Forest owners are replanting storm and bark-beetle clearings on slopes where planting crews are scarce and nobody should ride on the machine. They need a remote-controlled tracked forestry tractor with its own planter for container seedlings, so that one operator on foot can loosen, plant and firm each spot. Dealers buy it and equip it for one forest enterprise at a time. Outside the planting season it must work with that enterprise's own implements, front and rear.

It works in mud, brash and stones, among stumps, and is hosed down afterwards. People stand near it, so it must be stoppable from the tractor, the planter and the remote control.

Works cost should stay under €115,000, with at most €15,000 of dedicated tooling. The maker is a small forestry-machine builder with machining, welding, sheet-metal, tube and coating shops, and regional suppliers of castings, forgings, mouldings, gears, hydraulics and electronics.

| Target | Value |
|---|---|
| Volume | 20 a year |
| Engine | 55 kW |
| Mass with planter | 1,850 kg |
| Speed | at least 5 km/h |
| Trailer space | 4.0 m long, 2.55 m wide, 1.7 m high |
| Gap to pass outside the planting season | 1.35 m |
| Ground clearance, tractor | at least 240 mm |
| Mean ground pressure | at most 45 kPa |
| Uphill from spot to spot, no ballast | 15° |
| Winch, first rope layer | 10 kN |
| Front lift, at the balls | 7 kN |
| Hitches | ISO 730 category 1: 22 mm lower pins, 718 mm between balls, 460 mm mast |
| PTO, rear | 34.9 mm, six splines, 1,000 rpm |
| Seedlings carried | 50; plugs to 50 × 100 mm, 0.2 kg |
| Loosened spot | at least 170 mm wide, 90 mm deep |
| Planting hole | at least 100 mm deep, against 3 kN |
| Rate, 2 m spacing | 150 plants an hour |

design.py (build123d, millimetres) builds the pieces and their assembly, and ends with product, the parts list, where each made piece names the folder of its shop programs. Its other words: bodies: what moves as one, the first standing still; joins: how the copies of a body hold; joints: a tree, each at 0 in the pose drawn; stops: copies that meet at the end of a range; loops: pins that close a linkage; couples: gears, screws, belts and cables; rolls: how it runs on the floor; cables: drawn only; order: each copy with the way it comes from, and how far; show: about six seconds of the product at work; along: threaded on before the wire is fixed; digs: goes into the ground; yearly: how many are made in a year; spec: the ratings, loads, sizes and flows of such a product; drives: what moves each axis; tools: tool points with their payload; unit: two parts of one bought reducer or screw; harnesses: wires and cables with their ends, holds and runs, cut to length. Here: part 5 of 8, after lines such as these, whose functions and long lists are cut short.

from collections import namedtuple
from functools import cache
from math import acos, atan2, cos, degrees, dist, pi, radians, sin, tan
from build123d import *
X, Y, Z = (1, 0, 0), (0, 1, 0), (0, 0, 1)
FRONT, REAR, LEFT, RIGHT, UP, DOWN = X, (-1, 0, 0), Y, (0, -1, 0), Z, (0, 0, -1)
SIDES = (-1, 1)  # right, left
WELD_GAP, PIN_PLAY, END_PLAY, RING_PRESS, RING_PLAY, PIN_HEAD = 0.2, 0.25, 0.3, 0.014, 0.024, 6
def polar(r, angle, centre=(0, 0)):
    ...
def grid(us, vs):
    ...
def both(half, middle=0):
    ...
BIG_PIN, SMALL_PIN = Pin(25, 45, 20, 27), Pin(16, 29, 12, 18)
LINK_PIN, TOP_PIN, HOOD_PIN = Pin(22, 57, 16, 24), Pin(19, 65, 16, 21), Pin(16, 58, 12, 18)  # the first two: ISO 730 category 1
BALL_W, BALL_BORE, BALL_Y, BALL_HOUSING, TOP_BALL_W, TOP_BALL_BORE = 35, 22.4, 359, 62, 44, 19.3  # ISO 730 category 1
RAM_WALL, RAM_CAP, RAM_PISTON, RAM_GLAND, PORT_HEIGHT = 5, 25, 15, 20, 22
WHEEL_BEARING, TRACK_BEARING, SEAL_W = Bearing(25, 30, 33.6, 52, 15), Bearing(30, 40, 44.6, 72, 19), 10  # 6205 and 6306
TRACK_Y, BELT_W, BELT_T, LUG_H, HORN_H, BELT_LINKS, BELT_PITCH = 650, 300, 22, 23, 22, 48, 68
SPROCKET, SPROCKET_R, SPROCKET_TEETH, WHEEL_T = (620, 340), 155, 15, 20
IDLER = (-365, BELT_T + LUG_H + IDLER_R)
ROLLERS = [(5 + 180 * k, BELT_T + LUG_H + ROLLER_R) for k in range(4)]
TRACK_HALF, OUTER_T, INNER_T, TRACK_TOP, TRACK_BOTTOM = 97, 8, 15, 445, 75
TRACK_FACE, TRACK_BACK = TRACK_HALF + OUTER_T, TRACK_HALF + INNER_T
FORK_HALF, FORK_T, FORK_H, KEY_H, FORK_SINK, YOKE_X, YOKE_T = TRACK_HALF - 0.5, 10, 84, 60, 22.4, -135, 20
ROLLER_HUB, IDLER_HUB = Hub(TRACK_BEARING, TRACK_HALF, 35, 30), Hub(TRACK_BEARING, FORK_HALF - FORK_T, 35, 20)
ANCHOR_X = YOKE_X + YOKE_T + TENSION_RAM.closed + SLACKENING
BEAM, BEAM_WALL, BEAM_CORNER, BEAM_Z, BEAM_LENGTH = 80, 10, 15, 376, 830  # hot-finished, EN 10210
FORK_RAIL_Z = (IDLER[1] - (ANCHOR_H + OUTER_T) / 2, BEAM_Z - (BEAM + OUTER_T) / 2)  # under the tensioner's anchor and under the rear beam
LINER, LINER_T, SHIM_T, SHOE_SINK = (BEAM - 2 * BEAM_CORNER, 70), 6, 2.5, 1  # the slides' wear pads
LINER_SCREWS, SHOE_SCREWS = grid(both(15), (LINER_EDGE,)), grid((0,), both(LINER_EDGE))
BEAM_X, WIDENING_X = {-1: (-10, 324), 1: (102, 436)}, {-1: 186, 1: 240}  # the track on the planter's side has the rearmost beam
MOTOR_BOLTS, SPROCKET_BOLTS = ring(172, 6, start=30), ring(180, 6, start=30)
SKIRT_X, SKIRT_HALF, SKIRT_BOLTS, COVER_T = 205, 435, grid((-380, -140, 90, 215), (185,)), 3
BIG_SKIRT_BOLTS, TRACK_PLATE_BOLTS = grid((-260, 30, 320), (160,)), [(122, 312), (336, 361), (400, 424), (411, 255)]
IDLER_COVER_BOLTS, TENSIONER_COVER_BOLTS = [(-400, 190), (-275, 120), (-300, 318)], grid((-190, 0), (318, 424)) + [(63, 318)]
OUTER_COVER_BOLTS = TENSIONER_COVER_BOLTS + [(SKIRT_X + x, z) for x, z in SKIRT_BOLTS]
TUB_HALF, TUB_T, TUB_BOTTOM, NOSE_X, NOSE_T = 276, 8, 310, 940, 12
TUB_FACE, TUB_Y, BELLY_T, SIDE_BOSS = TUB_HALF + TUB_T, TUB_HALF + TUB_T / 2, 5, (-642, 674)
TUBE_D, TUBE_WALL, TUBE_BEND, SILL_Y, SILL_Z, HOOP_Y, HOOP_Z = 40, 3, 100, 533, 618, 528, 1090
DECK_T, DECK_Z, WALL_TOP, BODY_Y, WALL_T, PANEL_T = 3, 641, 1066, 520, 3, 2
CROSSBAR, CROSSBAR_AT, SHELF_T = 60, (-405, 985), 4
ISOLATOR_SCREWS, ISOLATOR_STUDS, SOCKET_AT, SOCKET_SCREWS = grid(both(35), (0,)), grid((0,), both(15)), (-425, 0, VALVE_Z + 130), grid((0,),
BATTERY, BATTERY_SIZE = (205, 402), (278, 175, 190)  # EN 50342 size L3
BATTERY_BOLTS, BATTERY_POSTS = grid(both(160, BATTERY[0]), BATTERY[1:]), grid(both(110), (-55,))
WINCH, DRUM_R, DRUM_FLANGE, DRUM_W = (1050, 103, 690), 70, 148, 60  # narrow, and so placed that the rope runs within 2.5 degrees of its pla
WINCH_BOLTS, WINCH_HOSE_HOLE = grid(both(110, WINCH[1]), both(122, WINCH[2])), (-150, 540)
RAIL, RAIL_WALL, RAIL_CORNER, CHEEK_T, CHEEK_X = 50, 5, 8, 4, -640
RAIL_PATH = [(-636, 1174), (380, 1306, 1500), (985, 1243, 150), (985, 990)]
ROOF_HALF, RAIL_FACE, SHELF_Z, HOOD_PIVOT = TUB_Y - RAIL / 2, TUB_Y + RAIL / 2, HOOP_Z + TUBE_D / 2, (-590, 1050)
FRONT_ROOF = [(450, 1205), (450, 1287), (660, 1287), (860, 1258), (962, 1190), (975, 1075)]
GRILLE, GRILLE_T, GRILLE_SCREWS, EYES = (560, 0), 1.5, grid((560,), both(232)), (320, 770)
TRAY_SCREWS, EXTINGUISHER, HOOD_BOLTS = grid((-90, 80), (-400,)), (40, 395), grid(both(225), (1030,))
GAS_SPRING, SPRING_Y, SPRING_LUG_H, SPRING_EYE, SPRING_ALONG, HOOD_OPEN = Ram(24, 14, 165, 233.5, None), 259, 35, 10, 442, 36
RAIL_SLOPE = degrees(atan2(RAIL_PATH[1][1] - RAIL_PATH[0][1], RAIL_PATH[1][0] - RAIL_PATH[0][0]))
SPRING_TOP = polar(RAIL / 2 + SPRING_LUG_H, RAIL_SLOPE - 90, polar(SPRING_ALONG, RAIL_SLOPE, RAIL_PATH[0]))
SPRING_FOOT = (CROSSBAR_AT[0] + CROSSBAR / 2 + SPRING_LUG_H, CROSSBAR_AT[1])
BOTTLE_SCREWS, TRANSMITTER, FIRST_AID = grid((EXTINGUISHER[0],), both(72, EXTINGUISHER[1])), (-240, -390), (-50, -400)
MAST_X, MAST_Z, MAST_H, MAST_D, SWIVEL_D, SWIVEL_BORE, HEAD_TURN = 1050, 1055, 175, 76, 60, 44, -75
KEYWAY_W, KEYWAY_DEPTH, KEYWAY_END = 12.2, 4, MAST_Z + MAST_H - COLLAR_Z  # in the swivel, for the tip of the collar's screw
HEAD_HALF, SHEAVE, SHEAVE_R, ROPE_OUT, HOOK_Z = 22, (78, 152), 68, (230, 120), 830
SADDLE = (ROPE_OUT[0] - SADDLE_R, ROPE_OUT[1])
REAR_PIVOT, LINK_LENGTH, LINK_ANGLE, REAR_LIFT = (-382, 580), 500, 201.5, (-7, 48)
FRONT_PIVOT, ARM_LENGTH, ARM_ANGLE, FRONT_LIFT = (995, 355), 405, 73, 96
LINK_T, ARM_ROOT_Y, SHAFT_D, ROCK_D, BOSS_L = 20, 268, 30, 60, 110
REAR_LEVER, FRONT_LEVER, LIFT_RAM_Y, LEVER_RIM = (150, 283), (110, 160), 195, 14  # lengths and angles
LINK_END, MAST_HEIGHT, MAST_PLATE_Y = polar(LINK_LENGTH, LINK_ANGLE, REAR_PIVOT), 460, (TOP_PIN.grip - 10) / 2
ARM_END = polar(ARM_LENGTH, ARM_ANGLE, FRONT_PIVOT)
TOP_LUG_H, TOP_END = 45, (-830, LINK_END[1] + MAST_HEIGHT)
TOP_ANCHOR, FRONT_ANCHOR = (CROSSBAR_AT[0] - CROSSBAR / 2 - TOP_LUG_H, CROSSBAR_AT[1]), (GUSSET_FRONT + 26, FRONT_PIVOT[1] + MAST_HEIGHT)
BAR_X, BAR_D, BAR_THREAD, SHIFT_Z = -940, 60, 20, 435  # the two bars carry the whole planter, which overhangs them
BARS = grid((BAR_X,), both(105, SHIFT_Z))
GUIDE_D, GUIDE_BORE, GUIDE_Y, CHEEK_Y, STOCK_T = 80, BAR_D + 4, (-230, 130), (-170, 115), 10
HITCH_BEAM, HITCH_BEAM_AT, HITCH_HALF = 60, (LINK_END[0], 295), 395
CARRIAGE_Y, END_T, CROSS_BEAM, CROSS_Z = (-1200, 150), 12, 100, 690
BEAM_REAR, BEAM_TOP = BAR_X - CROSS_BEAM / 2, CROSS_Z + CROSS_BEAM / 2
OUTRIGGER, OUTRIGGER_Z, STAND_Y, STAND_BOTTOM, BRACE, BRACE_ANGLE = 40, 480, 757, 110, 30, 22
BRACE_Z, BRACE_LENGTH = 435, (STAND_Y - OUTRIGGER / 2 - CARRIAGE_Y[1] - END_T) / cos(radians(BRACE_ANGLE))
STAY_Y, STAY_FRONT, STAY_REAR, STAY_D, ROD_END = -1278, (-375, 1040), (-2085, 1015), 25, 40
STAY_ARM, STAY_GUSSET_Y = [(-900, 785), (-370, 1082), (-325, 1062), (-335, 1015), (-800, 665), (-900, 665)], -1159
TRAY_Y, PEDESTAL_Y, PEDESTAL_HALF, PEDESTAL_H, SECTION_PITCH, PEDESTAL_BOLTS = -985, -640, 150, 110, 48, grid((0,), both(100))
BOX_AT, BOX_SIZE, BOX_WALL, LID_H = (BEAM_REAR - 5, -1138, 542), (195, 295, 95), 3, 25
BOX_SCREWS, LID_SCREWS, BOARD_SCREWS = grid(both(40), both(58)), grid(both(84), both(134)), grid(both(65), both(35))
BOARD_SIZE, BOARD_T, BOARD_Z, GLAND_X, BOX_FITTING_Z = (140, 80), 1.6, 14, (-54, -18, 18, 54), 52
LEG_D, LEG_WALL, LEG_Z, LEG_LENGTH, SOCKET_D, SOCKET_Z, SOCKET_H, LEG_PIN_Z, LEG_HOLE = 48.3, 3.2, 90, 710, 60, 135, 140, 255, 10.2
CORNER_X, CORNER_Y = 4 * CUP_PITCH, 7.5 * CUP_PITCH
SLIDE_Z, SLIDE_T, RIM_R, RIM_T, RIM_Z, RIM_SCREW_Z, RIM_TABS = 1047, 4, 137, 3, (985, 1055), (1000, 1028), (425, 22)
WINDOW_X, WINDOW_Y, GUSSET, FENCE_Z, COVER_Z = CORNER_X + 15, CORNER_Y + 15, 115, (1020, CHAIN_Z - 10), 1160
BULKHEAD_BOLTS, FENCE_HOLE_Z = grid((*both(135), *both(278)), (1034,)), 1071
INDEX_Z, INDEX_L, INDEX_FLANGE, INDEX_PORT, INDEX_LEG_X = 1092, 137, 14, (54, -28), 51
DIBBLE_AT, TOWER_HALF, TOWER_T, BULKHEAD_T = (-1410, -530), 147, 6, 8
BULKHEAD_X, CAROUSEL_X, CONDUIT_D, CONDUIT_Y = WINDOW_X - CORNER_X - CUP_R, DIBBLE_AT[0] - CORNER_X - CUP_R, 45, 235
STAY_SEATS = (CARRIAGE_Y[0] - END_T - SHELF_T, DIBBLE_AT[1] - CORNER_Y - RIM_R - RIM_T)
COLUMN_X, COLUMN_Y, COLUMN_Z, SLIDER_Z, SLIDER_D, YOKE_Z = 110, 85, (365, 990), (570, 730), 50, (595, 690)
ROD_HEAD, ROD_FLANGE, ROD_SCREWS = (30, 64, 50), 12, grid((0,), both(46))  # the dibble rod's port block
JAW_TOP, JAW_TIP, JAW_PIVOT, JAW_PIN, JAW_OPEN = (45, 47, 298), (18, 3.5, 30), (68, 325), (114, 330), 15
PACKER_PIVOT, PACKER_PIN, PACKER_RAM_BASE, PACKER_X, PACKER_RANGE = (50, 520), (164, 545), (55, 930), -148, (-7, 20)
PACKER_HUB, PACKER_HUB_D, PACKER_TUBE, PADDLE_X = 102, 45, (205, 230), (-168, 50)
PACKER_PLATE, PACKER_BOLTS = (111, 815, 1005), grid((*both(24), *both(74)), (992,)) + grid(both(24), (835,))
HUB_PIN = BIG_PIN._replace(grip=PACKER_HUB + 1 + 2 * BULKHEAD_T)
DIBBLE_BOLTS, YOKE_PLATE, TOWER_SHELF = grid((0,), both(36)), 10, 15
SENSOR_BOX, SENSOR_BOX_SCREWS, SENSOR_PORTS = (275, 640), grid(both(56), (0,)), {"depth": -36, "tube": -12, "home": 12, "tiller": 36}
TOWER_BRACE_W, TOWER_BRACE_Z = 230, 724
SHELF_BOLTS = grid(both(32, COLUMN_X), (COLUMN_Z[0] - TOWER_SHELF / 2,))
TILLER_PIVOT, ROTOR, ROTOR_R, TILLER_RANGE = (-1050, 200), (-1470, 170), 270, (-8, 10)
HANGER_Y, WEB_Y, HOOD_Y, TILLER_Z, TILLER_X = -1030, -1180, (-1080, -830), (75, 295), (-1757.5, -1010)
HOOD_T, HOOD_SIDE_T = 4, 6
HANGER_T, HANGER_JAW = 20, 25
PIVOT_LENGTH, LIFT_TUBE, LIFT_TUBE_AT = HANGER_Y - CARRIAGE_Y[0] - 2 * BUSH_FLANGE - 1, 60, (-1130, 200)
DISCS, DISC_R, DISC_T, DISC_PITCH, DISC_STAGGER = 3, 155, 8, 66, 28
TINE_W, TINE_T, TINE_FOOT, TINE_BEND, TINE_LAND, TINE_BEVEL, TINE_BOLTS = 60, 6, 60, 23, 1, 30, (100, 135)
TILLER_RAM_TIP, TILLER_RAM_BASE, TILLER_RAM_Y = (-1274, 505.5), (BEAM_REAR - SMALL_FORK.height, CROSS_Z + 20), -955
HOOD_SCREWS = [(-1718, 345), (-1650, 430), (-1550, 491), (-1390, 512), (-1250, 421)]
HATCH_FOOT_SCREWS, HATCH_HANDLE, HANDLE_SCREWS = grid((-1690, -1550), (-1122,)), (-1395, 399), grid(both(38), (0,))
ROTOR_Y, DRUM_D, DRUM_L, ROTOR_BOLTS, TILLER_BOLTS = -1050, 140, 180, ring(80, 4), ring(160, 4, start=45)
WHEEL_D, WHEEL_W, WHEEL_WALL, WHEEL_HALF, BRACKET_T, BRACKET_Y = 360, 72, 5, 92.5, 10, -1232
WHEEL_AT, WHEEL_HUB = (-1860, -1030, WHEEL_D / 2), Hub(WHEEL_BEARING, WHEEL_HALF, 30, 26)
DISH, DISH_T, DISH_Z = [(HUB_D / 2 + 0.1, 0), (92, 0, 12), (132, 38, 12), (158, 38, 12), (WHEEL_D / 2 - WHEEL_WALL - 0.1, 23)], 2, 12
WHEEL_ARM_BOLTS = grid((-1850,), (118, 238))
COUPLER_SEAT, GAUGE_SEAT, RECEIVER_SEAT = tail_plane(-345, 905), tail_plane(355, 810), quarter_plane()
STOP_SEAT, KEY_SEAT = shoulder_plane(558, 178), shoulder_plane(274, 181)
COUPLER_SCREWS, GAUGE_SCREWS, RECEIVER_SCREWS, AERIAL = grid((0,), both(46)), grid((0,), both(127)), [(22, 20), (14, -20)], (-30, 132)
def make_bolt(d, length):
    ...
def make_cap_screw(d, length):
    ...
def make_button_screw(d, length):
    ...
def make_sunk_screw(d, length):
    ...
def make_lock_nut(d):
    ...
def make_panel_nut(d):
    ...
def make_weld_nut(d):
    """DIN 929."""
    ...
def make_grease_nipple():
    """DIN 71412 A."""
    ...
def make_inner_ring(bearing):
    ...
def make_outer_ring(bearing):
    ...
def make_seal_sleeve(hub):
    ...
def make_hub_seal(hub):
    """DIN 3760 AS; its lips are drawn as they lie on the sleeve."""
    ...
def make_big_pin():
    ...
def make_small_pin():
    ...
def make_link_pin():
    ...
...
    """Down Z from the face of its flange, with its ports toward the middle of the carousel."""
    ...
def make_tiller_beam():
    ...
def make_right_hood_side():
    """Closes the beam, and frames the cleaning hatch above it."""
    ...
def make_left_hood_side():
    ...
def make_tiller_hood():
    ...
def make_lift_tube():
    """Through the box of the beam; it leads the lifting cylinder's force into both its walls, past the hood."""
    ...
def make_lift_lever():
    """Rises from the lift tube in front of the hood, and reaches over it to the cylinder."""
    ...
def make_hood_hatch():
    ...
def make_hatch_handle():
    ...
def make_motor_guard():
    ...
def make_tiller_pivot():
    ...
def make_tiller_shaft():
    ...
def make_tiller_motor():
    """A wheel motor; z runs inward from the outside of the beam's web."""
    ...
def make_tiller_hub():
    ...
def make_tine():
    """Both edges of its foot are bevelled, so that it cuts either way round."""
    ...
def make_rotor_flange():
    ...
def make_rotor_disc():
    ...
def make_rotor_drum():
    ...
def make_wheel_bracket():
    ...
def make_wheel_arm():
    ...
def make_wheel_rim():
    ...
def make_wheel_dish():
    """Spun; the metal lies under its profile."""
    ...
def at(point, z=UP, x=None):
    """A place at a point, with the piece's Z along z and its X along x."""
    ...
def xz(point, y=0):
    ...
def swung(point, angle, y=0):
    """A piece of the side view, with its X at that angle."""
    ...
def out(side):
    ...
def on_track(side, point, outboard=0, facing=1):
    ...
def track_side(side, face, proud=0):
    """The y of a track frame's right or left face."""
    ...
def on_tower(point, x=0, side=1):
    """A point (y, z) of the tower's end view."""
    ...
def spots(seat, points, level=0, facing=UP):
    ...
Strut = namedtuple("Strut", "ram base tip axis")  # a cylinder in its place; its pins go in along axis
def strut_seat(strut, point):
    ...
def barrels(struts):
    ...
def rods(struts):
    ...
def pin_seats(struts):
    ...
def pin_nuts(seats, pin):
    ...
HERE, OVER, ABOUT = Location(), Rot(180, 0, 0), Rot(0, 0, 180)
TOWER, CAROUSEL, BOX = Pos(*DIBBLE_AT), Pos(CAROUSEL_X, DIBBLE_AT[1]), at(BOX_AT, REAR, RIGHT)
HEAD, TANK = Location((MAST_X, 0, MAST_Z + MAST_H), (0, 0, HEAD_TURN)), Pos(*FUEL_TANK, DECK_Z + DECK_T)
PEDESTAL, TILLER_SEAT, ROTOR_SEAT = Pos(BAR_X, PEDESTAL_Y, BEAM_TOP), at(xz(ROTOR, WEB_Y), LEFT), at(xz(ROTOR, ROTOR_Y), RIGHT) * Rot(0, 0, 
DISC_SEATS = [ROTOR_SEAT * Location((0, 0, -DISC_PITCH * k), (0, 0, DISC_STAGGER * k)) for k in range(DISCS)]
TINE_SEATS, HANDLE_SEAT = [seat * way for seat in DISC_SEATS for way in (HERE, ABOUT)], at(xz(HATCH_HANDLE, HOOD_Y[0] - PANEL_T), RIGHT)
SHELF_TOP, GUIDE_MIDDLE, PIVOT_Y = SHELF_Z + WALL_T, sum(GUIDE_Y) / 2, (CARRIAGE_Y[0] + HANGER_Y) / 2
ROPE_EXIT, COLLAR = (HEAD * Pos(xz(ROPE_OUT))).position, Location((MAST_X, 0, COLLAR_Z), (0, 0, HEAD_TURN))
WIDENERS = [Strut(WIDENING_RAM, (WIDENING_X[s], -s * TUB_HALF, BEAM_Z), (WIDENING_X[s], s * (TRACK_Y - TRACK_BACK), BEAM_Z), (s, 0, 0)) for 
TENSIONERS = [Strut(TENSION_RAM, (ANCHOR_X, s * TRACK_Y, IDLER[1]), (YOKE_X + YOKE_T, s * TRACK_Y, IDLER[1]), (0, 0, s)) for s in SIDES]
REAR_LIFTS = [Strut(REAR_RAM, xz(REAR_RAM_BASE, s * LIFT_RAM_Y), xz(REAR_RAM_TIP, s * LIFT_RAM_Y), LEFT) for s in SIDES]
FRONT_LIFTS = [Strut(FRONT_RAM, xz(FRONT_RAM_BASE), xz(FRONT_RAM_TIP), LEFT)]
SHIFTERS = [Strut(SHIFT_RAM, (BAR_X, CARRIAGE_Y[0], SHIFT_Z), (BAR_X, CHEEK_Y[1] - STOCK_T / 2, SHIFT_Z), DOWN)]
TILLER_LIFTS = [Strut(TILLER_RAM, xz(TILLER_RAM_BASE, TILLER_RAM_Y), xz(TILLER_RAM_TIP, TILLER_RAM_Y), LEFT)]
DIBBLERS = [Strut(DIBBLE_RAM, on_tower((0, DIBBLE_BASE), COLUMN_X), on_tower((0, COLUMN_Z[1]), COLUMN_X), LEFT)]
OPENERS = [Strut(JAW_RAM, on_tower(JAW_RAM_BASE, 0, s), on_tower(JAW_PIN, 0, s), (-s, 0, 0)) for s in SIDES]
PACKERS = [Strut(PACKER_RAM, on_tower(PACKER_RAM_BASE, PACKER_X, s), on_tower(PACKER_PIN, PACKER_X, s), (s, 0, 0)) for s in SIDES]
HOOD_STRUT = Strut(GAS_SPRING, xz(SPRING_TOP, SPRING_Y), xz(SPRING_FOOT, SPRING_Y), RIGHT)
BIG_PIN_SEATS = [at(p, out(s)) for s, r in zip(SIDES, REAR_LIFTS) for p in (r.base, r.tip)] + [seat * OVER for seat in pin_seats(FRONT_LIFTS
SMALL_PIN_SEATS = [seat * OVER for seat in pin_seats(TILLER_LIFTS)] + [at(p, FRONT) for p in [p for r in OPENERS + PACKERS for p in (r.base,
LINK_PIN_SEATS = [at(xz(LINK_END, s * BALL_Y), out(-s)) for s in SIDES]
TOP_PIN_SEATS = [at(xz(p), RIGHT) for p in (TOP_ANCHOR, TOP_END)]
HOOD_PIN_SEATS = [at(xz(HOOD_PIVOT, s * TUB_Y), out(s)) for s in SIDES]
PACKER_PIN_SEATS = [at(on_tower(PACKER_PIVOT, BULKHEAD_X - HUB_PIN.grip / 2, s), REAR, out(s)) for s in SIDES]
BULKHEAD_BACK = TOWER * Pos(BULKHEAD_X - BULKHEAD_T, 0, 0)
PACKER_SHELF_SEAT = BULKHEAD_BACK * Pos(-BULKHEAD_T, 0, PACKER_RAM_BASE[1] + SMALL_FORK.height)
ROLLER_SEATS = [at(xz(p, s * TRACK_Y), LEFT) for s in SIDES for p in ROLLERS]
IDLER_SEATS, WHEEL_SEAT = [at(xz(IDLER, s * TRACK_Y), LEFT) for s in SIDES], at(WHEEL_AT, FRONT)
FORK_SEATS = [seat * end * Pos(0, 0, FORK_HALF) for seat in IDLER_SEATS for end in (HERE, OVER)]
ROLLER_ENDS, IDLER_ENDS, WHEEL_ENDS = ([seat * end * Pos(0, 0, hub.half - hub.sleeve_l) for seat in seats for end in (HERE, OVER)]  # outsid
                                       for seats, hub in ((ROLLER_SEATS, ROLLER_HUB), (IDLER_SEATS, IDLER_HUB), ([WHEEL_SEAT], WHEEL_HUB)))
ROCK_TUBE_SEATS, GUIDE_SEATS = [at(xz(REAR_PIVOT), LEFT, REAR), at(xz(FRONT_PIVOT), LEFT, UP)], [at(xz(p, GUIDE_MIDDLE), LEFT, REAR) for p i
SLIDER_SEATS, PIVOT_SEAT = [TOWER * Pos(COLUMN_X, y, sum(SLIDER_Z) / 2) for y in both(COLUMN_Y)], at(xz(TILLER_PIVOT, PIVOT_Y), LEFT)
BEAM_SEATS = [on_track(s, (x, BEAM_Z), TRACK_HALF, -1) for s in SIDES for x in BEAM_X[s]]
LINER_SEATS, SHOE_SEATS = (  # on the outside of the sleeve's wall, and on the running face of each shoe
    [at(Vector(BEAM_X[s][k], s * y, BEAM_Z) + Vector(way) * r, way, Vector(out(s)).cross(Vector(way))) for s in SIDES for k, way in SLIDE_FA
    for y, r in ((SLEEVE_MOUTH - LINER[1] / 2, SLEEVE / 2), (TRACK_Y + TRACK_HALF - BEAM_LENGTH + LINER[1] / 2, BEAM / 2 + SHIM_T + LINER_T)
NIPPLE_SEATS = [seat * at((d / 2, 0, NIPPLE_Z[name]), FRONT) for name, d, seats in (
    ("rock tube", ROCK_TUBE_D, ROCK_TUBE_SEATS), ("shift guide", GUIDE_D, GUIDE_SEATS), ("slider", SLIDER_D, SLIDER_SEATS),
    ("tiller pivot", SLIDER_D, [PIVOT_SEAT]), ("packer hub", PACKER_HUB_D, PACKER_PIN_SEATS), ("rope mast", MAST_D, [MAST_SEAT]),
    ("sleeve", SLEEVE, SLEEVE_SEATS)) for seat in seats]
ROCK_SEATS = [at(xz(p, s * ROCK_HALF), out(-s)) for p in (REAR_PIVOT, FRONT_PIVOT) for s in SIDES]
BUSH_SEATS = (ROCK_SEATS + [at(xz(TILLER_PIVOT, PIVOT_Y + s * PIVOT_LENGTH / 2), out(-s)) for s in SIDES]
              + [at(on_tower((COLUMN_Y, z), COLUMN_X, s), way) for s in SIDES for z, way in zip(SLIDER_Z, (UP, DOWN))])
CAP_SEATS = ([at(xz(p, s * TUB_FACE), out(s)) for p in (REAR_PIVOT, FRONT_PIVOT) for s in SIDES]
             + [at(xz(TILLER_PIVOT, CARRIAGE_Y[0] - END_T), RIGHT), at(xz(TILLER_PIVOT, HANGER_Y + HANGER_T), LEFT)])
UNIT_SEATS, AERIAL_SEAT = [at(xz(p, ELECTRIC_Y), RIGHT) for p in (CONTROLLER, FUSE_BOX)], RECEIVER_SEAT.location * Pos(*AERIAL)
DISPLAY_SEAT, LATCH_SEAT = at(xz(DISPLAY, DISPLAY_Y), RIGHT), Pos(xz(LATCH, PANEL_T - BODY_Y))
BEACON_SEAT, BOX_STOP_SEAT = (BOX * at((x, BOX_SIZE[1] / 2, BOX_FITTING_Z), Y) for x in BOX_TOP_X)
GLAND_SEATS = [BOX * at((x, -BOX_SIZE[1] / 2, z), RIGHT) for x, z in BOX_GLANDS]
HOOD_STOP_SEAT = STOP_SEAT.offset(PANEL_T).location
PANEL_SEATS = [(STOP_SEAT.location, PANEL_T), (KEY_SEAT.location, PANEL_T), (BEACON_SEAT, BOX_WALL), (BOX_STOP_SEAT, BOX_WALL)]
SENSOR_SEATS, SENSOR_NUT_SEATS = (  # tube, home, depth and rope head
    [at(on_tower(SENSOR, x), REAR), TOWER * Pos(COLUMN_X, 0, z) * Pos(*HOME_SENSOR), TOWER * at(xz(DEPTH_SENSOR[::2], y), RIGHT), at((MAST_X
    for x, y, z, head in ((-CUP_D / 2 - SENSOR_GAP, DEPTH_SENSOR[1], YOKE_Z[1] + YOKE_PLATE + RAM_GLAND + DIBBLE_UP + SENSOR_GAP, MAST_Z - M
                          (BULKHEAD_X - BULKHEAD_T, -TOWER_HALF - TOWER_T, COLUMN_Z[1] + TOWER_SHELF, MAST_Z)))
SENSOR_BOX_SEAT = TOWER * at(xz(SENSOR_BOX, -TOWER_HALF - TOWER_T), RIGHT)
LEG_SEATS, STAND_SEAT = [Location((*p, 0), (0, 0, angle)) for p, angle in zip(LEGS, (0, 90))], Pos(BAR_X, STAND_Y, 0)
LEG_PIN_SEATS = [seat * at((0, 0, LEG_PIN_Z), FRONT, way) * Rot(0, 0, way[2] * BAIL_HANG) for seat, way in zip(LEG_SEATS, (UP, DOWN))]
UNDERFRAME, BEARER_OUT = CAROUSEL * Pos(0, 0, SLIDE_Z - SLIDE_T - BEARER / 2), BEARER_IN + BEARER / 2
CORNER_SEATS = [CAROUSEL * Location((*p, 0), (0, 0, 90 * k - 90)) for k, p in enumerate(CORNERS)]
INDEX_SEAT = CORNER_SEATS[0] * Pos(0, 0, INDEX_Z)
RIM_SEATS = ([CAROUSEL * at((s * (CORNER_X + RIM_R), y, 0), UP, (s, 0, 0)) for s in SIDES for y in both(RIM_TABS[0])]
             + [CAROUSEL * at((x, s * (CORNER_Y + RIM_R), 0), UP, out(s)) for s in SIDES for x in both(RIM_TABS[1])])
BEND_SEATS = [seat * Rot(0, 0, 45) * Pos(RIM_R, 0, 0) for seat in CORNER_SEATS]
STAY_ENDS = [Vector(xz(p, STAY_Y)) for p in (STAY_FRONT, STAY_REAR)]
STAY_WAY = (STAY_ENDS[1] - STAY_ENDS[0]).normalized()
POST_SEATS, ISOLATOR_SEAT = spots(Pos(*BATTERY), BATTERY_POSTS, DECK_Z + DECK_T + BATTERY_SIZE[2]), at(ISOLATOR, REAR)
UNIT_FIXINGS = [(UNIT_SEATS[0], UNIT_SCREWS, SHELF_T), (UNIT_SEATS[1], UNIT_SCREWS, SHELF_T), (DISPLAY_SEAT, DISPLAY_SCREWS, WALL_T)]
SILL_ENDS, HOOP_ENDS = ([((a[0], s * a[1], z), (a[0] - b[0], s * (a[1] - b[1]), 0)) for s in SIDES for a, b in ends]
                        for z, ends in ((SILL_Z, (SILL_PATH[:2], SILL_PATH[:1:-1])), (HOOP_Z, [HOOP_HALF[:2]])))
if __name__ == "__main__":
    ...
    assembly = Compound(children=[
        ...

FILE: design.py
        Pos(*BATTERY, DECK_Z) * make_battery_clamp(),  # Battery clamp-1
        *[Pos(x, BATTERY[1], DECK_Z + DECK_T + BATTERY_SIZE[2]) * make_battery_pad() for x in both(115, BATTERY[0])],  # Battery pad
        *[p * make_bolt(8, 20) for p in spots(HERE, BATTERY_BOLTS, DECK_Z + 3)],  # Deck bolt
        UNIT_SEATS[0] * make_controller(),  # Controller-1
        UNIT_SEATS[1] * make_fuse_box(),  # Fuse box-1
        DISPLAY_SEAT * make_display(),  # Display-1
        *[p * make_cap_screw(6, 16) for seat, screws, _ in UNIT_FIXINGS for p in spots(seat, screws, 6)],  # Unit screw
        RECEIVER_SEAT.location * make_receiver(),  # Receiver-1
        *[p * make_bolt(8, 20) for p in spots(RECEIVER_SEAT.location, RECEIVER_SCREWS)],  # Bracket bolt
        AERIAL_SEAT * make_aerial(),  # Aerial-1
        AERIAL_SEAT * at((0, 0, -WALL_T), DOWN) * make_panel_nut(16),  # Aerial nut-1
        *[seat * make_stop_button() for seat in (HOOD_STOP_SEAT, BOX_STOP_SEAT)],  # Stop button
        STOP_SEAT.location * make_stop_guard(),  # Stop guard-1
        KEY_SEAT.location * make_key_switch(),  # Key switch-1
        ISOLATOR_SEAT * make_isolator(),  # Isolator-1
        *[p * make_cap_screw(5, 12) for p in spots(ISOLATOR_SEAT, ISOLATOR_SCREWS, 6)],  # Socket screw
        Pos(SOCKET_AT) * make_implement_socket(),  # Implement socket-1
        *[p * make_cap_screw(5, 12) for p in spots(Pos(SOCKET_AT), SOCKET_SCREWS, 4)],  # Socket screw
        *[seat * at((0, 0, -t), DOWN) * make_panel_nut(22) for seat, t in PANEL_SEATS],  # Panel nut
        # ---- hood
        *[at((0, s * TUB_Y, 0), RIGHT) * make_roof_rail() for s in SIDES],  # Roof rail
        Pos(0, 0, HOOP_Z) * make_hood_hoop(),  # Hood hoop-1
        *[Pos(0, s * (RAIL_FACE + CHEEK_T / 2), 0) * make_rail_cheek() for s in SIDES],  # Rail cheek
        *[Pos(0, s * (ROOF_HALF - CHEEK_T / 2), 0) * make_inner_cheek() for s in SIDES],  # Inner cheek
        *[at(*end) * make_hoop_cap() for end in HOOP_ENDS],  # Hoop cap
        *[Pos(0, s * (ROOF_HALF - PANEL_T / 2), 0) * make_roof_side() for s in SIDES],  # Roof side
        *[Pos(CHEEK_X, s * TUB_Y, 0) * make_rail_cap() for s in SIDES],  # Rail cap
        *[at((NOSE_X, y, z), FRONT, out(y)) * make_hood_foot() for y, z in HOOD_BOLTS],  # Hood foot
        *[swung(RAIL_PATH[0], RAIL_SLOPE, s * TUB_Y) * Pos(d, 0, RAIL / 2) * make_lifting_eye() for s in SIDES for d in EYES],  # Lifting eye
        HERE * make_rear_roof(),  # Rear roof-1
        HERE * make_front_roof(),  # Front roof-1
        roof_plane().location * make_right_duct_half(),  # Right duct half-1
        roof_plane().location * make_left_duct_half(),  # Left duct half-1
        HERE * make_shoulder_panel(),  # Shoulder panel-1
        Pos(0, 0, SHELF_Z) * make_right_shelf(),  # Right shelf-1
        Pos(0, 0, SHELF_Z) * make_left_shelf(),  # Left shelf-1
        Pos(0, 0, SHELF_TOP) * make_coaming(),  # Coaming-1
        Pos(0, RAIL_FACE, SHELF_TOP) * make_rail_web(),  # Rail web-1
        Pos(0, RAIL_FACE, SHELF_TOP) * make_web_backing(),  # Web backing-1
        Pos(0, -RAIL_FACE, SHELF_TOP) * make_tray_back(),  # Tray back-1
        Pos(*GRILLE, FRONT_ROOF[1][1]) * make_roof_grille(),  # Roof grille-1
        *[p * make_button_screw(6, 12) for p in spots(HERE, GRILLE_SCREWS, FRONT_ROOF[1][1] + GRILLE_T)],  # Grille screw
        *[p * make_lock_nut(6) for p in spots(HERE, GRILLE_SCREWS, FRONT_ROOF[1][1] - PANEL_T, DOWN)],  # Grille nut
        Pos(0, 0, SHELF_TOP) * make_tray(),  # Tray-1
        *[p * make_button_screw(6, 12) for p in spots(HERE, TRAY_SCREWS, SHELF_TOP + PANEL_T)],  # Tray screw
        Pos(*TRANSMITTER, SHELF_TOP + PANEL_T) * make_transmitter(),  # Transmitter-1
        Pos(*FIRST_AID, SHELF_TOP + PANEL_T) * make_first_aid_case(),  # First aid case-1
        at((*EXTINGUISHER, SHELF_TOP + 62), FRONT, UP) * make_extinguisher(),  # Extinguisher-1
        *[p * make_cap_screw(6, 16) for p in spots(HERE, BOTTLE_SCREWS, SHELF_TOP + 6)],  # Unit screw
        *[seat * make_hood_pin() for seat in HOOD_PIN_SEATS],  # Hood pin
        *pin_nuts(HOOD_PIN_SEATS, HOOD_PIN),  # Hood pin nut
        *[swung(p, angle, SPRING_Y + (SPRING_EYE + STOCK_T) / 2) * make_spring_lug() for p, angle in ((SPRING_FOOT, -90), (SPRING_TOP, 180 + RAIL_SLOPE))],  # Spring lug
        strut_seat(HOOD_STRUT, HOOD_STRUT.base) * make_gas_spring_barrel(),  # Gas spring barrel-1
        strut_seat(HOOD_STRUT, HOOD_STRUT.tip) * make_gas_spring_rod(),  # Gas spring rod-1
        *[seat * make_spring_screw() for seat in pin_seats([HOOD_STRUT])],  # Spring screw
        *[at((RAIL_PATH[-1][0] - RAIL / 2, y, z), FRONT) * make_bolt(12, 35) for y, z in HOOD_BOLTS],  # Hood bolt
        # ---- winch and rope head
        Pos(WINCH) * make_winch(),  # Winch-1
        at(WINCH, FRONT) * make_winch_drum(),  # Winch drum-1
        *[at((NOSE_X + 12, y, z), FRONT) * make_bolt(12, 25) for y, z in WINCH_BOLTS],  # Flange bolt
        HEAD * OVER * make_swivel(),  # Swivel-1
        *[HEAD * Pos(0, s * (HEAD_HALF + 2.5), 0) * make_head_cheek() for s in SIDES],  # Head cheek
        HEAD * make_head_back(),  # Head back-1
        HEAD * at(xz(SADDLE), LEFT) * make_rope_guide(),  # Rope guide-1
        HEAD * at(xz(SHEAVE), LEFT) * make_sheave_hub(),  # Sheave hub-1
        HEAD * at(xz(SHEAVE), LEFT) * make_sheave(),  # Sheave-1
        HEAD * at(xz(SHEAVE, -HEAD_HALF - 5), RIGHT) * make_bolt(12, 70),  # Sheave bolt-1
        HEAD * at(xz(SHEAVE, HEAD_HALF + 5), LEFT) * make_lock_nut(12),  # Lock nut
        COLLAR * make_swivel_collar(),  # Swivel collar-1
        COLLAR * at(((SWIVEL_D - PIN_PLAY) / 2 - KEYWAY_DEPTH + 20, 0, 0), FRONT) * make_cap_screw(12, 20),  # Collar screw-1
        Pos(ROPE_EXIT.X, ROPE_EXIT.Y, HOOK_Z) * make_rope_hook(),  # Rope hook-1
        # ---- track units
        Pos(0, TRACK_HALF + INNER_T / 2 - TRACK_Y, 0) * make_right_track_plate(),  # Right track plate-1
        Pos(0, TRACK_Y - TRACK_HALF - INNER_T / 2, 0) * make_left_track_plate(),  # Left track plate-1
        *[Pos(0, s * (TRACK_Y + TRACK_HALF + OUTER_T / 2), 0) * make_outer_track_plate() for s in SIDES],  # Outer track plate
        *[Pos(0, s * TRACK_Y, TRACK_TOP) * make_track_top() for s in SIDES],  # Track top
        *[Pos(0, s * (TRACK_Y + y), 0) * make_roller_saddle() for s in SIDES for y in both(TRACK_HALF - OUTER_T / 2)],  # Roller saddle
        *[seat * make_sliding_beam() for seat in BEAM_SEATS[:3]],  # Sliding beam
        BEAM_SEATS[3] * make_short_beam(),  # Short beam-1
        Pos(BEAM_X[1][1] - BEAM / 2, TRACK_Y, 0) * make_beam_web(),  # Beam web-1
        *[seat * make_beam_shoe() for seat in SHOE_SEATS],  # Beam shoe
        *[p * make_sunk_screw(6, 16) for seat in SHOE_SEATS for p in spots(seat, SHOE_SCREWS, -SHOE_SINK)],  # Shoe screw
        *[Pos(r.base) * make_tension_anchor() for r in TENSIONERS],  # Tension anchor
        *[Pos(0, s * (TRACK_Y + TRACK_HALF), z) * way * make_fork_rail() for s, way in zip(SIDES, (HERE, OVER)) for z in FORK_RAIL_Z],  # Fork rail
        *barrels(WIDENERS),  # Widening barrel
        *rods(WIDENERS),  # Widening rod
        *[p * make_bolt(12, 30) for s in SIDES for p in (at((WIDENING_X[s], -s * (TUB_FACE + END_T), BEAM_Z), out(-s)), on_track(s, (WIDENING_X[s], BEAM_Z), -TRACK_HALF))],  # Widening bolt

        *[on_track(s, SPROCKET) * make_travel_motor() for s in SIDES],  # Travel motor
        *[on_track(s, SPROCKET) * make_travel_hub() for s in SIDES],  # Travel hub
        *[p * make_bolt(12, 35) for s in SIDES for p in spots(on_track(s, SPROCKET), MOTOR_BOLTS, -TRACK_BACK, DOWN)],  # Travel motor bolt
        *[on_track(s, SPROCKET) * make_track_sprocket() for s in SIDES],  # Track sprocket
        *[p * make_cap_screw(12, 40) for s in SIDES for p in spots(on_track(s, SPROCKET), SPROCKET_BOLTS, WHEEL_T / 2)],  # Sprocket screw
        *[seat * make_track_roller() for seat in ROLLER_SEATS],  # Track roller
        *[seat * make_roller_axle() for seat in ROLLER_SEATS],  # Roller axle
        *[at(xz(p, track_side(s, e)), out(e)) * make_bolt(12, 30) for s in SIDES for p in ROLLERS for e in SIDES[::-1]],  # Roller bolt
        *[seat * OVER * make_inner_ring(TRACK_BEARING) for seat in ROLLER_ENDS + IDLER_ENDS],  # Inner ring
        *[seat * OVER * make_outer_ring(TRACK_BEARING) for seat in ROLLER_ENDS + IDLER_ENDS],  # Outer ring
        *[seat * make_hub_seal(ROLLER_HUB) for seat in ROLLER_ENDS + IDLER_ENDS],  # Hub seal
        *[seat * make_seal_sleeve(ROLLER_HUB) for seat in ROLLER_ENDS],  # Roller sleeve
        *[seat * make_idler() for seat in IDLER_SEATS],  # Idler
        *[seat * make_idler_hub() for seat in IDLER_SEATS],  # Idler hub
        *[seat * make_idler_axle() for seat in IDLER_SEATS],  # Idler axle
        *[seat * make_seal_sleeve(IDLER_HUB) for seat in IDLER_ENDS],  # Idler sleeve
        *[seat * make_fork_leg() for seat in FORK_SEATS],  # Fork leg
        *[seat * make_fork_key() for seat in FORK_SEATS],  # Fork key
        *[seat * Pos(0, 0, OUTER_T) * make_sunk_screw(10, 30) for seat in FORK_SEATS],  # Fork screw
        *[Pos(YOKE_X, s * TRACK_Y, IDLER[1]) * make_fork_yoke() for s in SIDES],  # Fork yoke
        *barrels(TENSIONERS),  # Tension barrel
        *rods(TENSIONERS),  # Tension rod
        *[at((x, s * TRACK_Y, IDLER[1]), way) * make_bolt(12, 35) for s in SIDES for x, way in ((YOKE_X, REAR), (ANCHOR_X + YOKE_T, FRONT))],  # Tension bolt
        *[Pos(0, track_side(s, e, COVER_T / 2), 0) * make_idler_cover() for s in SIDES for e in SIDES],  # Idler cover
        *[at(xz(p, track_side(s, e, COVER_T)), out(e)) * make_bolt(8, 12) for s in SIDES for e in SIDES for p in IDLER_COVER_BOLTS],  # Idler cover bolt
        *[Pos(0, s * (TRACK_Y + TRACK_FACE + COVER_T / 2), 0) * make_tensioner_cover() for s in SIDES],  # Tensioner cover
        Pos(SKIRT_X, -TRACK_Y - TRACK_FACE, 0) * make_right_skirt(),  # Right skirt-1
        Pos(SKIRT_X, TRACK_Y + TRACK_FACE, 0) * make_left_skirt(),  # Left skirt-1
        *[on_track(s, p, TRACK_FACE + COVER_T) * make_bolt(8, 12) for s in SIDES for p in OUTER_COVER_BOLTS],  # Track cover bolt
        *[on_track(s, (SKIRT_X + x, z), TRACK_FACE + COVER_T) * make_bolt(16, 20) for s in SIDES for x, z in BIG_SKIRT_BOLTS],  # Skirt bolt
        *[on_track(s, p, TRACK_FACE) * make_bolt(8, 12) for s in SIDES for p in TRACK_PLATE_BOLTS],  # Track plate bolt
        *[Pos(0, s * TRACK_Y, 0) * make_rubber_track() for s in SIDES],  # Rubber track
        # ---- hitches
        *[seat * make_rock_tube() for seat in ROCK_TUBE_SEATS],  # Rock tube
        *[seat * make_grease_nipple() for seat in NIPPLE_SEATS],  # Grease nipple
        *[seat * make_rock_boss() for seat in ROCK_SEATS],  # Rock boss
        *[seat * make_pivot_bush() for seat in BUSH_SEATS],  # Pivot bush
        *[at(xz(p), LEFT) * make_hitch_shaft() for p in (REAR_PIVOT, FRONT_PIVOT)],  # Hitch shaft
        *[seat * make_shaft_cap() for seat in CAP_SEATS],  # Shaft cap
        *[seat * Pos(0, 0, 5) * make_bolt(12, 25) for seat in CAP_SEATS],  # Shaft bolt
        *[swung(REAR_PIVOT, LINK_ANGLE) * way * make_lower_link() for way in (HERE, OVER)],  # Lower link
        *[swung(REAR_PIVOT, LINK_ANGLE) * way * Pos(0, LINK_T - ARM_ROOT_Y, 0) * make_link_rib() for way in (HERE, OVER)],  # Link rib
        *[at(xz(p, s * BALL_Y), LEFT) * make_ball_end() for p in (LINK_END, ARM_END) for s in SIDES],  # Ball end
        *[swung(REAR_PIVOT, REAR_LEVER[1], s * LIFT_RAM_Y) * make_rear_lever() for s in SIDES],  # Rear lever
        *barrels(REAR_LIFTS),  # Rear lift barrel
        *rods(REAR_LIFTS),  # Rear lift rod
        *[swung(FRONT_PIVOT, ARM_ANGLE) * way * make_front_arm() for way in (HERE, OVER)],  # Front arm
        *[swung(FRONT_PIVOT, ARM_ANGLE) * way * Pos(0, LINK_T - ARM_ROOT_Y, 0) * make_arm_rib() for way in (HERE, OVER)],  # Arm rib
        swung(FRONT_PIVOT, FRONT_LEVER[1]) * make_front_lever(),  # Front lever-1
        *barrels(FRONT_LIFTS),  # Front lift barrel
        *rods(FRONT_LIFTS),  # Front lift rod
        *[seat * make_big_pin() for seat in BIG_PIN_SEATS],  # Big pin
        *pin_nuts(BIG_PIN_SEATS, BIG_PIN),  # Big pin nut
        strut_seat(Strut(None, xz(TOP_ANCHOR), xz(TOP_END), LEFT), xz(TOP_ANCHOR)) * make_top_link(),  # Top link-1
        *[seat * make_top_pin() for seat in TOP_PIN_SEATS],  # Top pin
        *pin_nuts(TOP_PIN_SEATS, TOP_PIN),  # Top pin nut
        *[seat * make_link_pin() for seat in LINK_PIN_SEATS],  # Link pin
        *pin_nuts(LINK_PIN_SEATS, LINK_PIN),  # Link pin nut
        # ---- headstock
        at(xz(HITCH_BEAM_AT), LEFT) * make_hitch_beam(),  # Hitch beam-1
        *[Pos(0, s * MAST_PLATE_Y, 0) * make_mast_plate() for s in SIDES],  # Mast plate
        Pos(0, CHEEK_Y[0], 0) * make_right_stock_cheek(),  # Right stock cheek-1
        Pos(0, CHEEK_Y[1], 0) * make_left_stock_cheek(),  # Left stock cheek-1
        *[at(xz(LINK_END, s * BALL_Y + face * (LINK_PIN.grip / 2 - STOCK_T)), UP, (face, 0, 0)) * make_hitch_lug() for s in SIDES for face in SIDES],  # Hitch lug
        *[seat * make_shift_guide() for seat in GUIDE_SEATS],  # Shift guide
        *[at(xz(p, y), way) * make_shift_bush() for y, way in zip(GUIDE_Y, (LEFT, RIGHT)) for p in BARS],  # Shift bush
        *barrels(SHIFTERS),  # Shift barrel
        *rods(SHIFTERS),  # Shift rod
        *[at((BAR_X, y, SHIFT_Z), way) * make_bolt(12, 30) for y, way in ((CHEEK_Y[1] + STOCK_T / 2, LEFT), (CARRIAGE_Y[0] - END_T, RIGHT))],  # Shift bolt
        # ---- carriage
        at((BAR_X, 0, CROSS_Z), LEFT) * make_cross_beam(),  # Cross beam-1
        Pos(0, CARRIAGE_Y[0], 0) * make_right_end_plate(),  # Right end plate-1
        Pos(0, CARRIAGE_Y[1], 0) * make_left_end_plate(),  # Left end plate-1
        *[at(xz(p, sum(CARRIAGE_Y) / 2), LEFT) * make_shift_bar() for p in BARS],  # Shift bar
        *[at(xz(p, y + s * END_T), out(s)) * make_bolt(BAR_THREAD, 40) for s, y in zip(SIDES, CARRIAGE_Y) for p in BARS],  # Bar bolt
        Pos(0, HANGER_Y, 0) * make_tiller_hanger(),  # Tiller hanger-1
        Pos(BAR_X, TRAY_Y, BEAM_TOP) * make_hose_tray(),  # Hose tray-1
        at((BAR_X, 0, OUTRIGGER_Z), LEFT) * make_outrigger(),  # Outrigger-1
        STAND_SEAT * make_stand(),  # Stand-1
        at((BAR_X, CARRIAGE_Y[1] + END_T, BRACE_Z), (0, *polar(1, -BRACE_ANGLE)), (0, *polar(1, -90 - BRACE_ANGLE))) * make_stand_brace(),  # Stand brace-1
        *[Pos(x, STAND_Y, OUTRIGGER_Z) * make_stand_gusset() for x in both(OUTRIGGER / 2 + 2.5, BAR_X)],  # Stand gusset
        Pos(0, STAY_SEATS[0], 0) * make_stay_arm(),  # Stay arm-1
        Pos(0, STAY_GUSSET_Y, 0) * make_stay_gusset(),  # Stay gusset-1
        at((STAY_ENDS[0] + STAY_ENDS[1]) / 2, STAY_WAY, Y) * make_stay(),  # Stay-1
        *[at(p, STAY_WAY * s, STAY_WAY.cross(Vector(Y))) * make_rod_end() for p, s in zip(STAY_ENDS, (1, -1))],  # Rod end
        at(xz(STAY_FRONT, STAY_SEATS[0]), RIGHT) * make_front_stay_spacer(),  # Front stay spacer-1
        at(xz(STAY_REAR, STAY_SEATS[1]), RIGHT) * make_rear_stay_spacer(),  # Rear stay spacer-1
        at(xz(STAY_FRONT, STAY_Y - 8), RIGHT) * make_bolt(12, 90),  # Front stay bolt-1
        at(xz(STAY_REAR, STAY_Y - 8), RIGHT) * make_bolt(12, 70),  # Rear stay bolt-1
        *[at(xz(p, y + t), LEFT) * make_lock_nut(12) for p, y, t in zip((STAY_FRONT, STAY_REAR), STAY_SEATS, (SHELF_T, RIM_T))],  # Lock nut
        PEDESTAL * make_valve_pedestal(),  # Valve pedestal-1
        PEDESTAL * Pos(0, 0, PEDESTAL_H) * make_planter_valves(),  # Planter valves-1
        *[seat * Pos(0, 0, SOCKET_Z) * make_leg_socket() for seat in LEG_SEATS],  # Leg socket
        *[seat * Pos(0, 0, LEG_Z) * make_parking_leg() for seat in LEG_SEATS],  # Parking leg
        *[seat * Pos(0, 0, LEG_Z) * make_leg_foot() for seat in (*LEG_SEATS, STAND_SEAT)],  # Leg foot
        *[seat * make_leg_pin() for seat in LEG_PIN_SEATS],  # Leg pin
        *[seat * make_pin_bail() for seat in LEG_PIN_SEATS],  # Pin bail
        STAND_SEAT * Pos(0, 0, LEG_Z) * make_stand_leg(),  # Stand leg-1
        STAND_SEAT * at((0, 0, LEG_PIN_Z), REAR, UP) * make_stand_pin(),  # Stand pin-1
        BOX * make_box_plate(),  # Box plate-1
        BOX * make_control_box(),  # Control box-1
        *[p * make_cap_screw(6, 16) for p in spots(BOX, BOX_SCREWS, -5, DOWN)],  # Unit screw
        BOX * Pos(0, 0, BOARD_Z) * make_planter_board(),  # Planter board-1
        *[p * make_cap_screw(3, 8) for p in spots(BOX, BOARD_SCREWS, BOARD_Z + BOARD_T)],  # Board screw
        BEACON_SEAT * make_beacon(),  # Beacon-1
        *[seat * make_gland() for seat in GLAND_SEATS],  # Gland
        *[seat * at((0, 0, -BOX_WALL), DOWN) * make_panel_nut(16) for seat in GLAND_SEATS],  # Gland nut
        BOX * Pos(0, 0, BOX_SIZE[2]) * make_box_lid(),  # Box lid-1
        *[p * make_cap_screw(5, 30) for p in spots(BOX, LID_SCREWS, BOX_SIZE[2] + LID_H - 6)],  # Lid screw
        # ---- tower, dibble and packers
        *[TOWER * Pos(0, y, 0) * make_tower_side() for y in both(TOWER_HALF + TOWER_T / 2)],  # Tower side
        TOWER * make_tower_web(),  # Tower web-1
        TOWER * Pos(0, TOWER_HALF + TOWER_T, TOWER_BRACE_Z) * make_tower_brace(),  # Tower brace-1
        TOWER * Pos(BULKHEAD_X, 0, 0) * make_bulkhead(),  # Bulkhead-1
        TOWER * Pos(COLUMN_X, 0, COLUMN_Z[1]) * make_top_shelf(),  # Top shelf-1
        TOWER * Pos(COLUMN_X, 0, COLUMN_Z[0] - TOWER_SHELF) * make_bottom_shelf(),  # Bottom shelf-1
        *[TOWER * at(xz(p, s * (TOWER_HALF + TOWER_T)), out(s)) * make_bolt(8, 20) for s in SIDES for p in SHELF_BOLTS],  # Bracket bolt
        *[BULKHEAD_BACK * at((0, *p), REAR) * make_bolt(10, 20) for p in BULKHEAD_BOLTS],  # Plate bolt
        BULKHEAD_BACK * make_packer_plate(),  # Packer plate-1
        *[BULKHEAD_BACK * at((-BULKHEAD_T, *p), REAR) * make_bolt(8, 20) for p in PACKER_BOLTS],  # Bracket bolt
        PACKER_SHELF_SEAT * make_packer_shelf(),  # Packer shelf-1
        PACKER_SHELF_SEAT * make_packer_rib(),  # Packer rib-1
        BULKHEAD_BACK * make_packer_bridge(),  # Packer bridge-1
        TOWER * Pos(BULKHEAD_X - BULKHEAD_T - CONDUIT_D / 2, CONDUIT_Y, 0) * make_hose_conduit(),  # Hose conduit-1
        TOWER * make_drop_tube(),  # Drop tube-1
        *[seat * make_proximity_sensor() for seat in SENSOR_SEATS],  # Proximity sensor
        *[seat * make_panel_nut(18) for seat in SENSOR_NUT_SEATS],  # Sensor nut
        SENSOR_BOX_SEAT * make_sensor_box(),  # Sensor box-1
        *[p * make_cap_screw(5, 25) for p in spots(SENSOR_BOX_SEAT, SENSOR_BOX_SCREWS, 18)],  # Sensor box screw
        *[TOWER * Pos(COLUMN_X, y, sum(COLUMN_Z) / 2) * make_dibble_column() for y in both(COLUMN_Y)],  # Dibble column
        *[p * make_bolt(12, 35) for p in spots(TOWER, grid((COLUMN_X,), both(COLUMN_Y)), COLUMN_Z[1] + TOWER_SHELF)],  # Column bolt
        *[p * make_bolt(12, 35) for p in spots(TOWER, grid((COLUMN_X,), both(COLUMN_Y)), COLUMN_Z[0] - TOWER_SHELF, DOWN)],  # Column bolt
        TOWER * make_spout(),  # Spout-1
        *[TOWER * Pos(0, 0, z) * make_dibble_yoke() for z in YOKE_Z],  # Dibble yoke
        *[seat * make_dibble_slider() for seat in SLIDER_SEATS],  # Dibble slider
        *barrels(DIBBLERS),  # Dibble barrel
        *rods(DIBBLERS),  # Dibble rod
        *[p * make_cap_screw(10, 25) for p in spots(TOWER * Pos(COLUMN_X, 0, 0), ROD_SCREWS, COLUMN_Z[1] + TOWER_SHELF)],  # Rod screw
        *[p * make_bolt(8, 30) for p in spots(TOWER * Pos(COLUMN_X, 0, 0), DIBBLE_BOLTS, YOKE_Z[1] + YOKE_PLATE + RAM_GLAND)],  # Dibble bolt
        *[at(on_tower(JAW_PIVOT, x, s), out(s), UP) * make_jaw_lug() for s in SIDES for x in both(SMALL_PIN.grip / 2 - 4)],  # Jaw lug
        *[TOWER * way * make_dibble_jaw() for way in (ABOUT, HERE)],  # Dibble jaw
        *[TOWER * way * make_jaw_lever() for way in (ABOUT, HERE)],  # Jaw lever
        *barrels(OPENERS),  # Jaw barrel
        *rods(OPENERS),  # Jaw rod
        Pos(on_tower(PACKER_TUBE, 0, -1)) * make_right_packer(),  # Right packer-1
        Pos(on_tower(PACKER_TUBE)) * make_left_packer(),  # Left packer-1
        *[seat * make_packer_hub() for seat in PACKER_PIN_SEATS],  # Packer hub
        *[TOWER * Pos(PACKER_X, 0, 0) * way * make_packer_lever() for way in (ABOUT, HERE)],  # Packer lever
        *[at(on_tower(PACKER_TUBE, 0, s), FRONT) * make_packer_tube() for s in SIDES],  # Packer tube
        *barrels(PACKERS),  # Packer barrel
        *rods(PACKERS),  # Packer rod
        at(TILLER_LIFTS[0].base, REAR, UP) * make_small_lug(),  # Small lug-1
        *[at(r.base, DOWN, Y) * make_small_lug() for r in OPENERS + PACKERS],  # Small lug
        *[seat * make_small_pin() for seat in SMALL_PIN_SEATS],  # Small pin
        *pin_nuts(SMALL_PIN_SEATS, SMALL_PIN),  # Small pin nut
        *[seat * make_packer_pin() for seat in PACKER_PIN_SEATS],  # Packer pin
        *pin_nuts(PACKER_PIN_SEATS, HUB_PIN),  # Packer pin nut
        # ---- tiller and gauge wheel
        HERE * make_tiller_beam(),  # Tiller beam-1
        Pos(0, HOOD_Y[0], 0) * make_right_hood_side(),  # Right hood side-1
        Pos(0, HOOD_Y[1], 0) * make_left_hood_side(),  # Left hood side-1
        HERE * make_tiller_hood(),  # Tiller hood-1
        at(xz(LIFT_TUBE_AT), LEFT) * make_lift_tube(),  # Lift tube-1
        Pos(0, TILLER_RAM_Y, 0) * make_lift_lever(),  # Lift lever-1
        Pos(0, HOOD_Y[0], 0) * make_hood_hatch(),  # Hood hatch-1
        HANDLE_SEAT * make_hatch_handle(),  # Hatch handle-1
        *[p * make_button_screw(5, 16) for p in spots(HANDLE_SEAT, HANDLE_SCREWS, 4)],  # Handle screw
        *[p * make_lock_nut(5) for p in spots(HANDLE_SEAT, HANDLE_SCREWS, -PANEL_T, DOWN)],  # Handle nut
        *[at(xz(p, HOOD_Y[0] - PANEL_T), RIGHT) * make_button_screw(6, 10) for p in HOOD_SCREWS],  # Panel screw
        *[p * make_button_screw(6, 10) for p in spots(HERE, HATCH_FOOT_SCREWS, TILLER_Z[1] + PANEL_T)],  # Panel screw
        HERE * make_motor_guard(),  # Motor guard-1
        PIVOT_SEAT * make_tiller_pivot(),  # Tiller pivot-1
        at(xz(TILLER_PIVOT, PIVOT_Y + (HANGER_T - END_T) / 2), LEFT) * make_tiller_shaft(),  # Tiller shaft-1
        *barrels(TILLER_LIFTS),  # Tiller barrel
        *rods(TILLER_LIFTS),  # Tiller rod
        TILLER_SEAT * make_tiller_motor(),  # Tiller motor-1
        TILLER_SEAT * Rot(0, 0, DISC_STAGGER) * make_tiller_hub(),  # Tiller hub-1
        *[p * make_bolt(12, 35) for p in spots(TILLER_SEAT, TILLER_BOLTS, -14, DOWN)],  # Tiller motor bolt
        *[p * make_weld_nut(12) for p in spots(TILLER_SEAT, TILLER_BOLTS, HOOD_SIDE_T)],  # Tiller motor nut
        ROTOR_SEAT * make_rotor_flange(),  # Rotor flange-1
        ROTOR_SEAT * make_rotor_drum(),  # Rotor drum-1
        *[seat * make_rotor_disc() for seat in DISC_SEATS[1:]],  # Rotor disc
        *[seat * at((ROTOR_R, 0, -DISC_T), REAR) * make_tine() for seat in TINE_SEATS],  # Tine
        *[seat * at((r, 0, -DISC_T - TINE_T), DOWN) * make_bolt(10, 30) for seat in TINE_SEATS for r in TINE_BOLTS],  # Tine bolt
        *[seat * Pos(r, 0, 0) * make_lock_nut(10) for seat in TINE_SEATS for r in TINE_BOLTS],  # Tine nut
        *[p * make_bolt(12, 25) for p in spots(ROTOR_SEAT, ROTOR_BOLTS, -DISC_T, DOWN)],  # Flange bolt
        HERE * make_wheel_bracket(),  # Wheel bracket-1
        HERE * make_wheel_arm(),  # Wheel arm-1
        *[at(xz(p, BRACKET_Y - BRACKET_T), RIGHT) * make_bolt(10, 20) for p in WHEEL_ARM_BOLTS],  # Plate bolt
        WHEEL_SEAT * make_wheel_hub(),  # Wheel hub-1
        WHEEL_SEAT * make_wheel_axle(),  # Wheel axle-1
        *[seat * OVER * make_inner_ring(WHEEL_BEARING) for seat in WHEEL_ENDS],  # Wheel inner ring
        *[seat * OVER * make_outer_ring(WHEEL_BEARING) for seat in WHEEL_ENDS],  # Wheel outer ring

        *[seat * make_hub_seal(WHEEL_HUB) for seat in WHEEL_ENDS],  # Wheel seal
        *[seat * make_seal_sleeve(WHEEL_HUB) for seat in WHEEL_ENDS],  # Wheel sleeve
        WHEEL_SEAT * make_wheel_rim(),  # Wheel rim-1
        *[WHEEL_SEAT * end * Pos(0, 0, DISH_Z) * make_wheel_dish() for end in (HERE, OVER)],  # Wheel dish
        *[WHEEL_SEAT * end * Pos(0, 0, WHEEL_HALF + BRACKET_T) * make_bolt(10, 30) for end in (HERE, OVER)],  # Wheel bolt
        # ---- carousel
        CAROUSEL * Pos(0, 0, SLIDE_Z) * make_slide_plate(),  # Slide plate-1
        *[UNDERFRAME * at((CORNER_X + BEARER_OUT, 0, 0), out(s)) * make_front_bearer() for s in SIDES],  # Front bearer
        *[UNDERFRAME * at((0, y, 0), FRONT) * make_side_bearer() for y in both(CORNER_Y + BEARER_OUT)],  # Side bearer
        UNDERFRAME * at((-CORNER_X - BEARER_OUT, 0, 0), LEFT) * make_rear_bearer(),  # Rear bearer-1
        *[seat * Pos(0, 0, SLIDE_Z - SLIDE_T) * make_corner_pad() for seat in CORNER_SEATS[1:]],  # Corner pad
        *[CORNER_SEATS[0] * at((0, 0, (SLIDE_Z + INDEX_Z) / 2), *ways) * make_index_leg() for ways in ((UP, X), (DOWN, Y))],  # Index leg
        INDEX_SEAT * make_index_seat(),  # Index seat-1
        CAROUSEL * at((-WINDOW_X, 0, 0), UP, REAR) * make_long_fence(),  # Long fence-1
        TOWER * Pos(BULKHEAD_X, 0, FENCE_Z[1]) * make_chain_rail(),  # Chain rail-1
        *[CAROUSEL * at((0, s * WINDOW_Y, 0), UP, out(s)) * make_short_fence() for s in SIDES],  # Short fence
        *[seat * make_rim_tab() for seat in RIM_SEATS + [bend * Pos(-0.3, 0, 0) for bend in BEND_SEATS]],  # Rim tab
        *[CAROUSEL * way * make_rim_half() for way in (HERE, ABOUT)],  # Rim half
        *[seat * at((RIM_T, 0, z), FRONT) * make_button_screw(6, 10) for seat in RIM_SEATS + BEND_SEATS for z in RIM_SCREW_Z],  # Rim screw
        INDEX_SEAT * make_index_motor(),  # Index motor-1
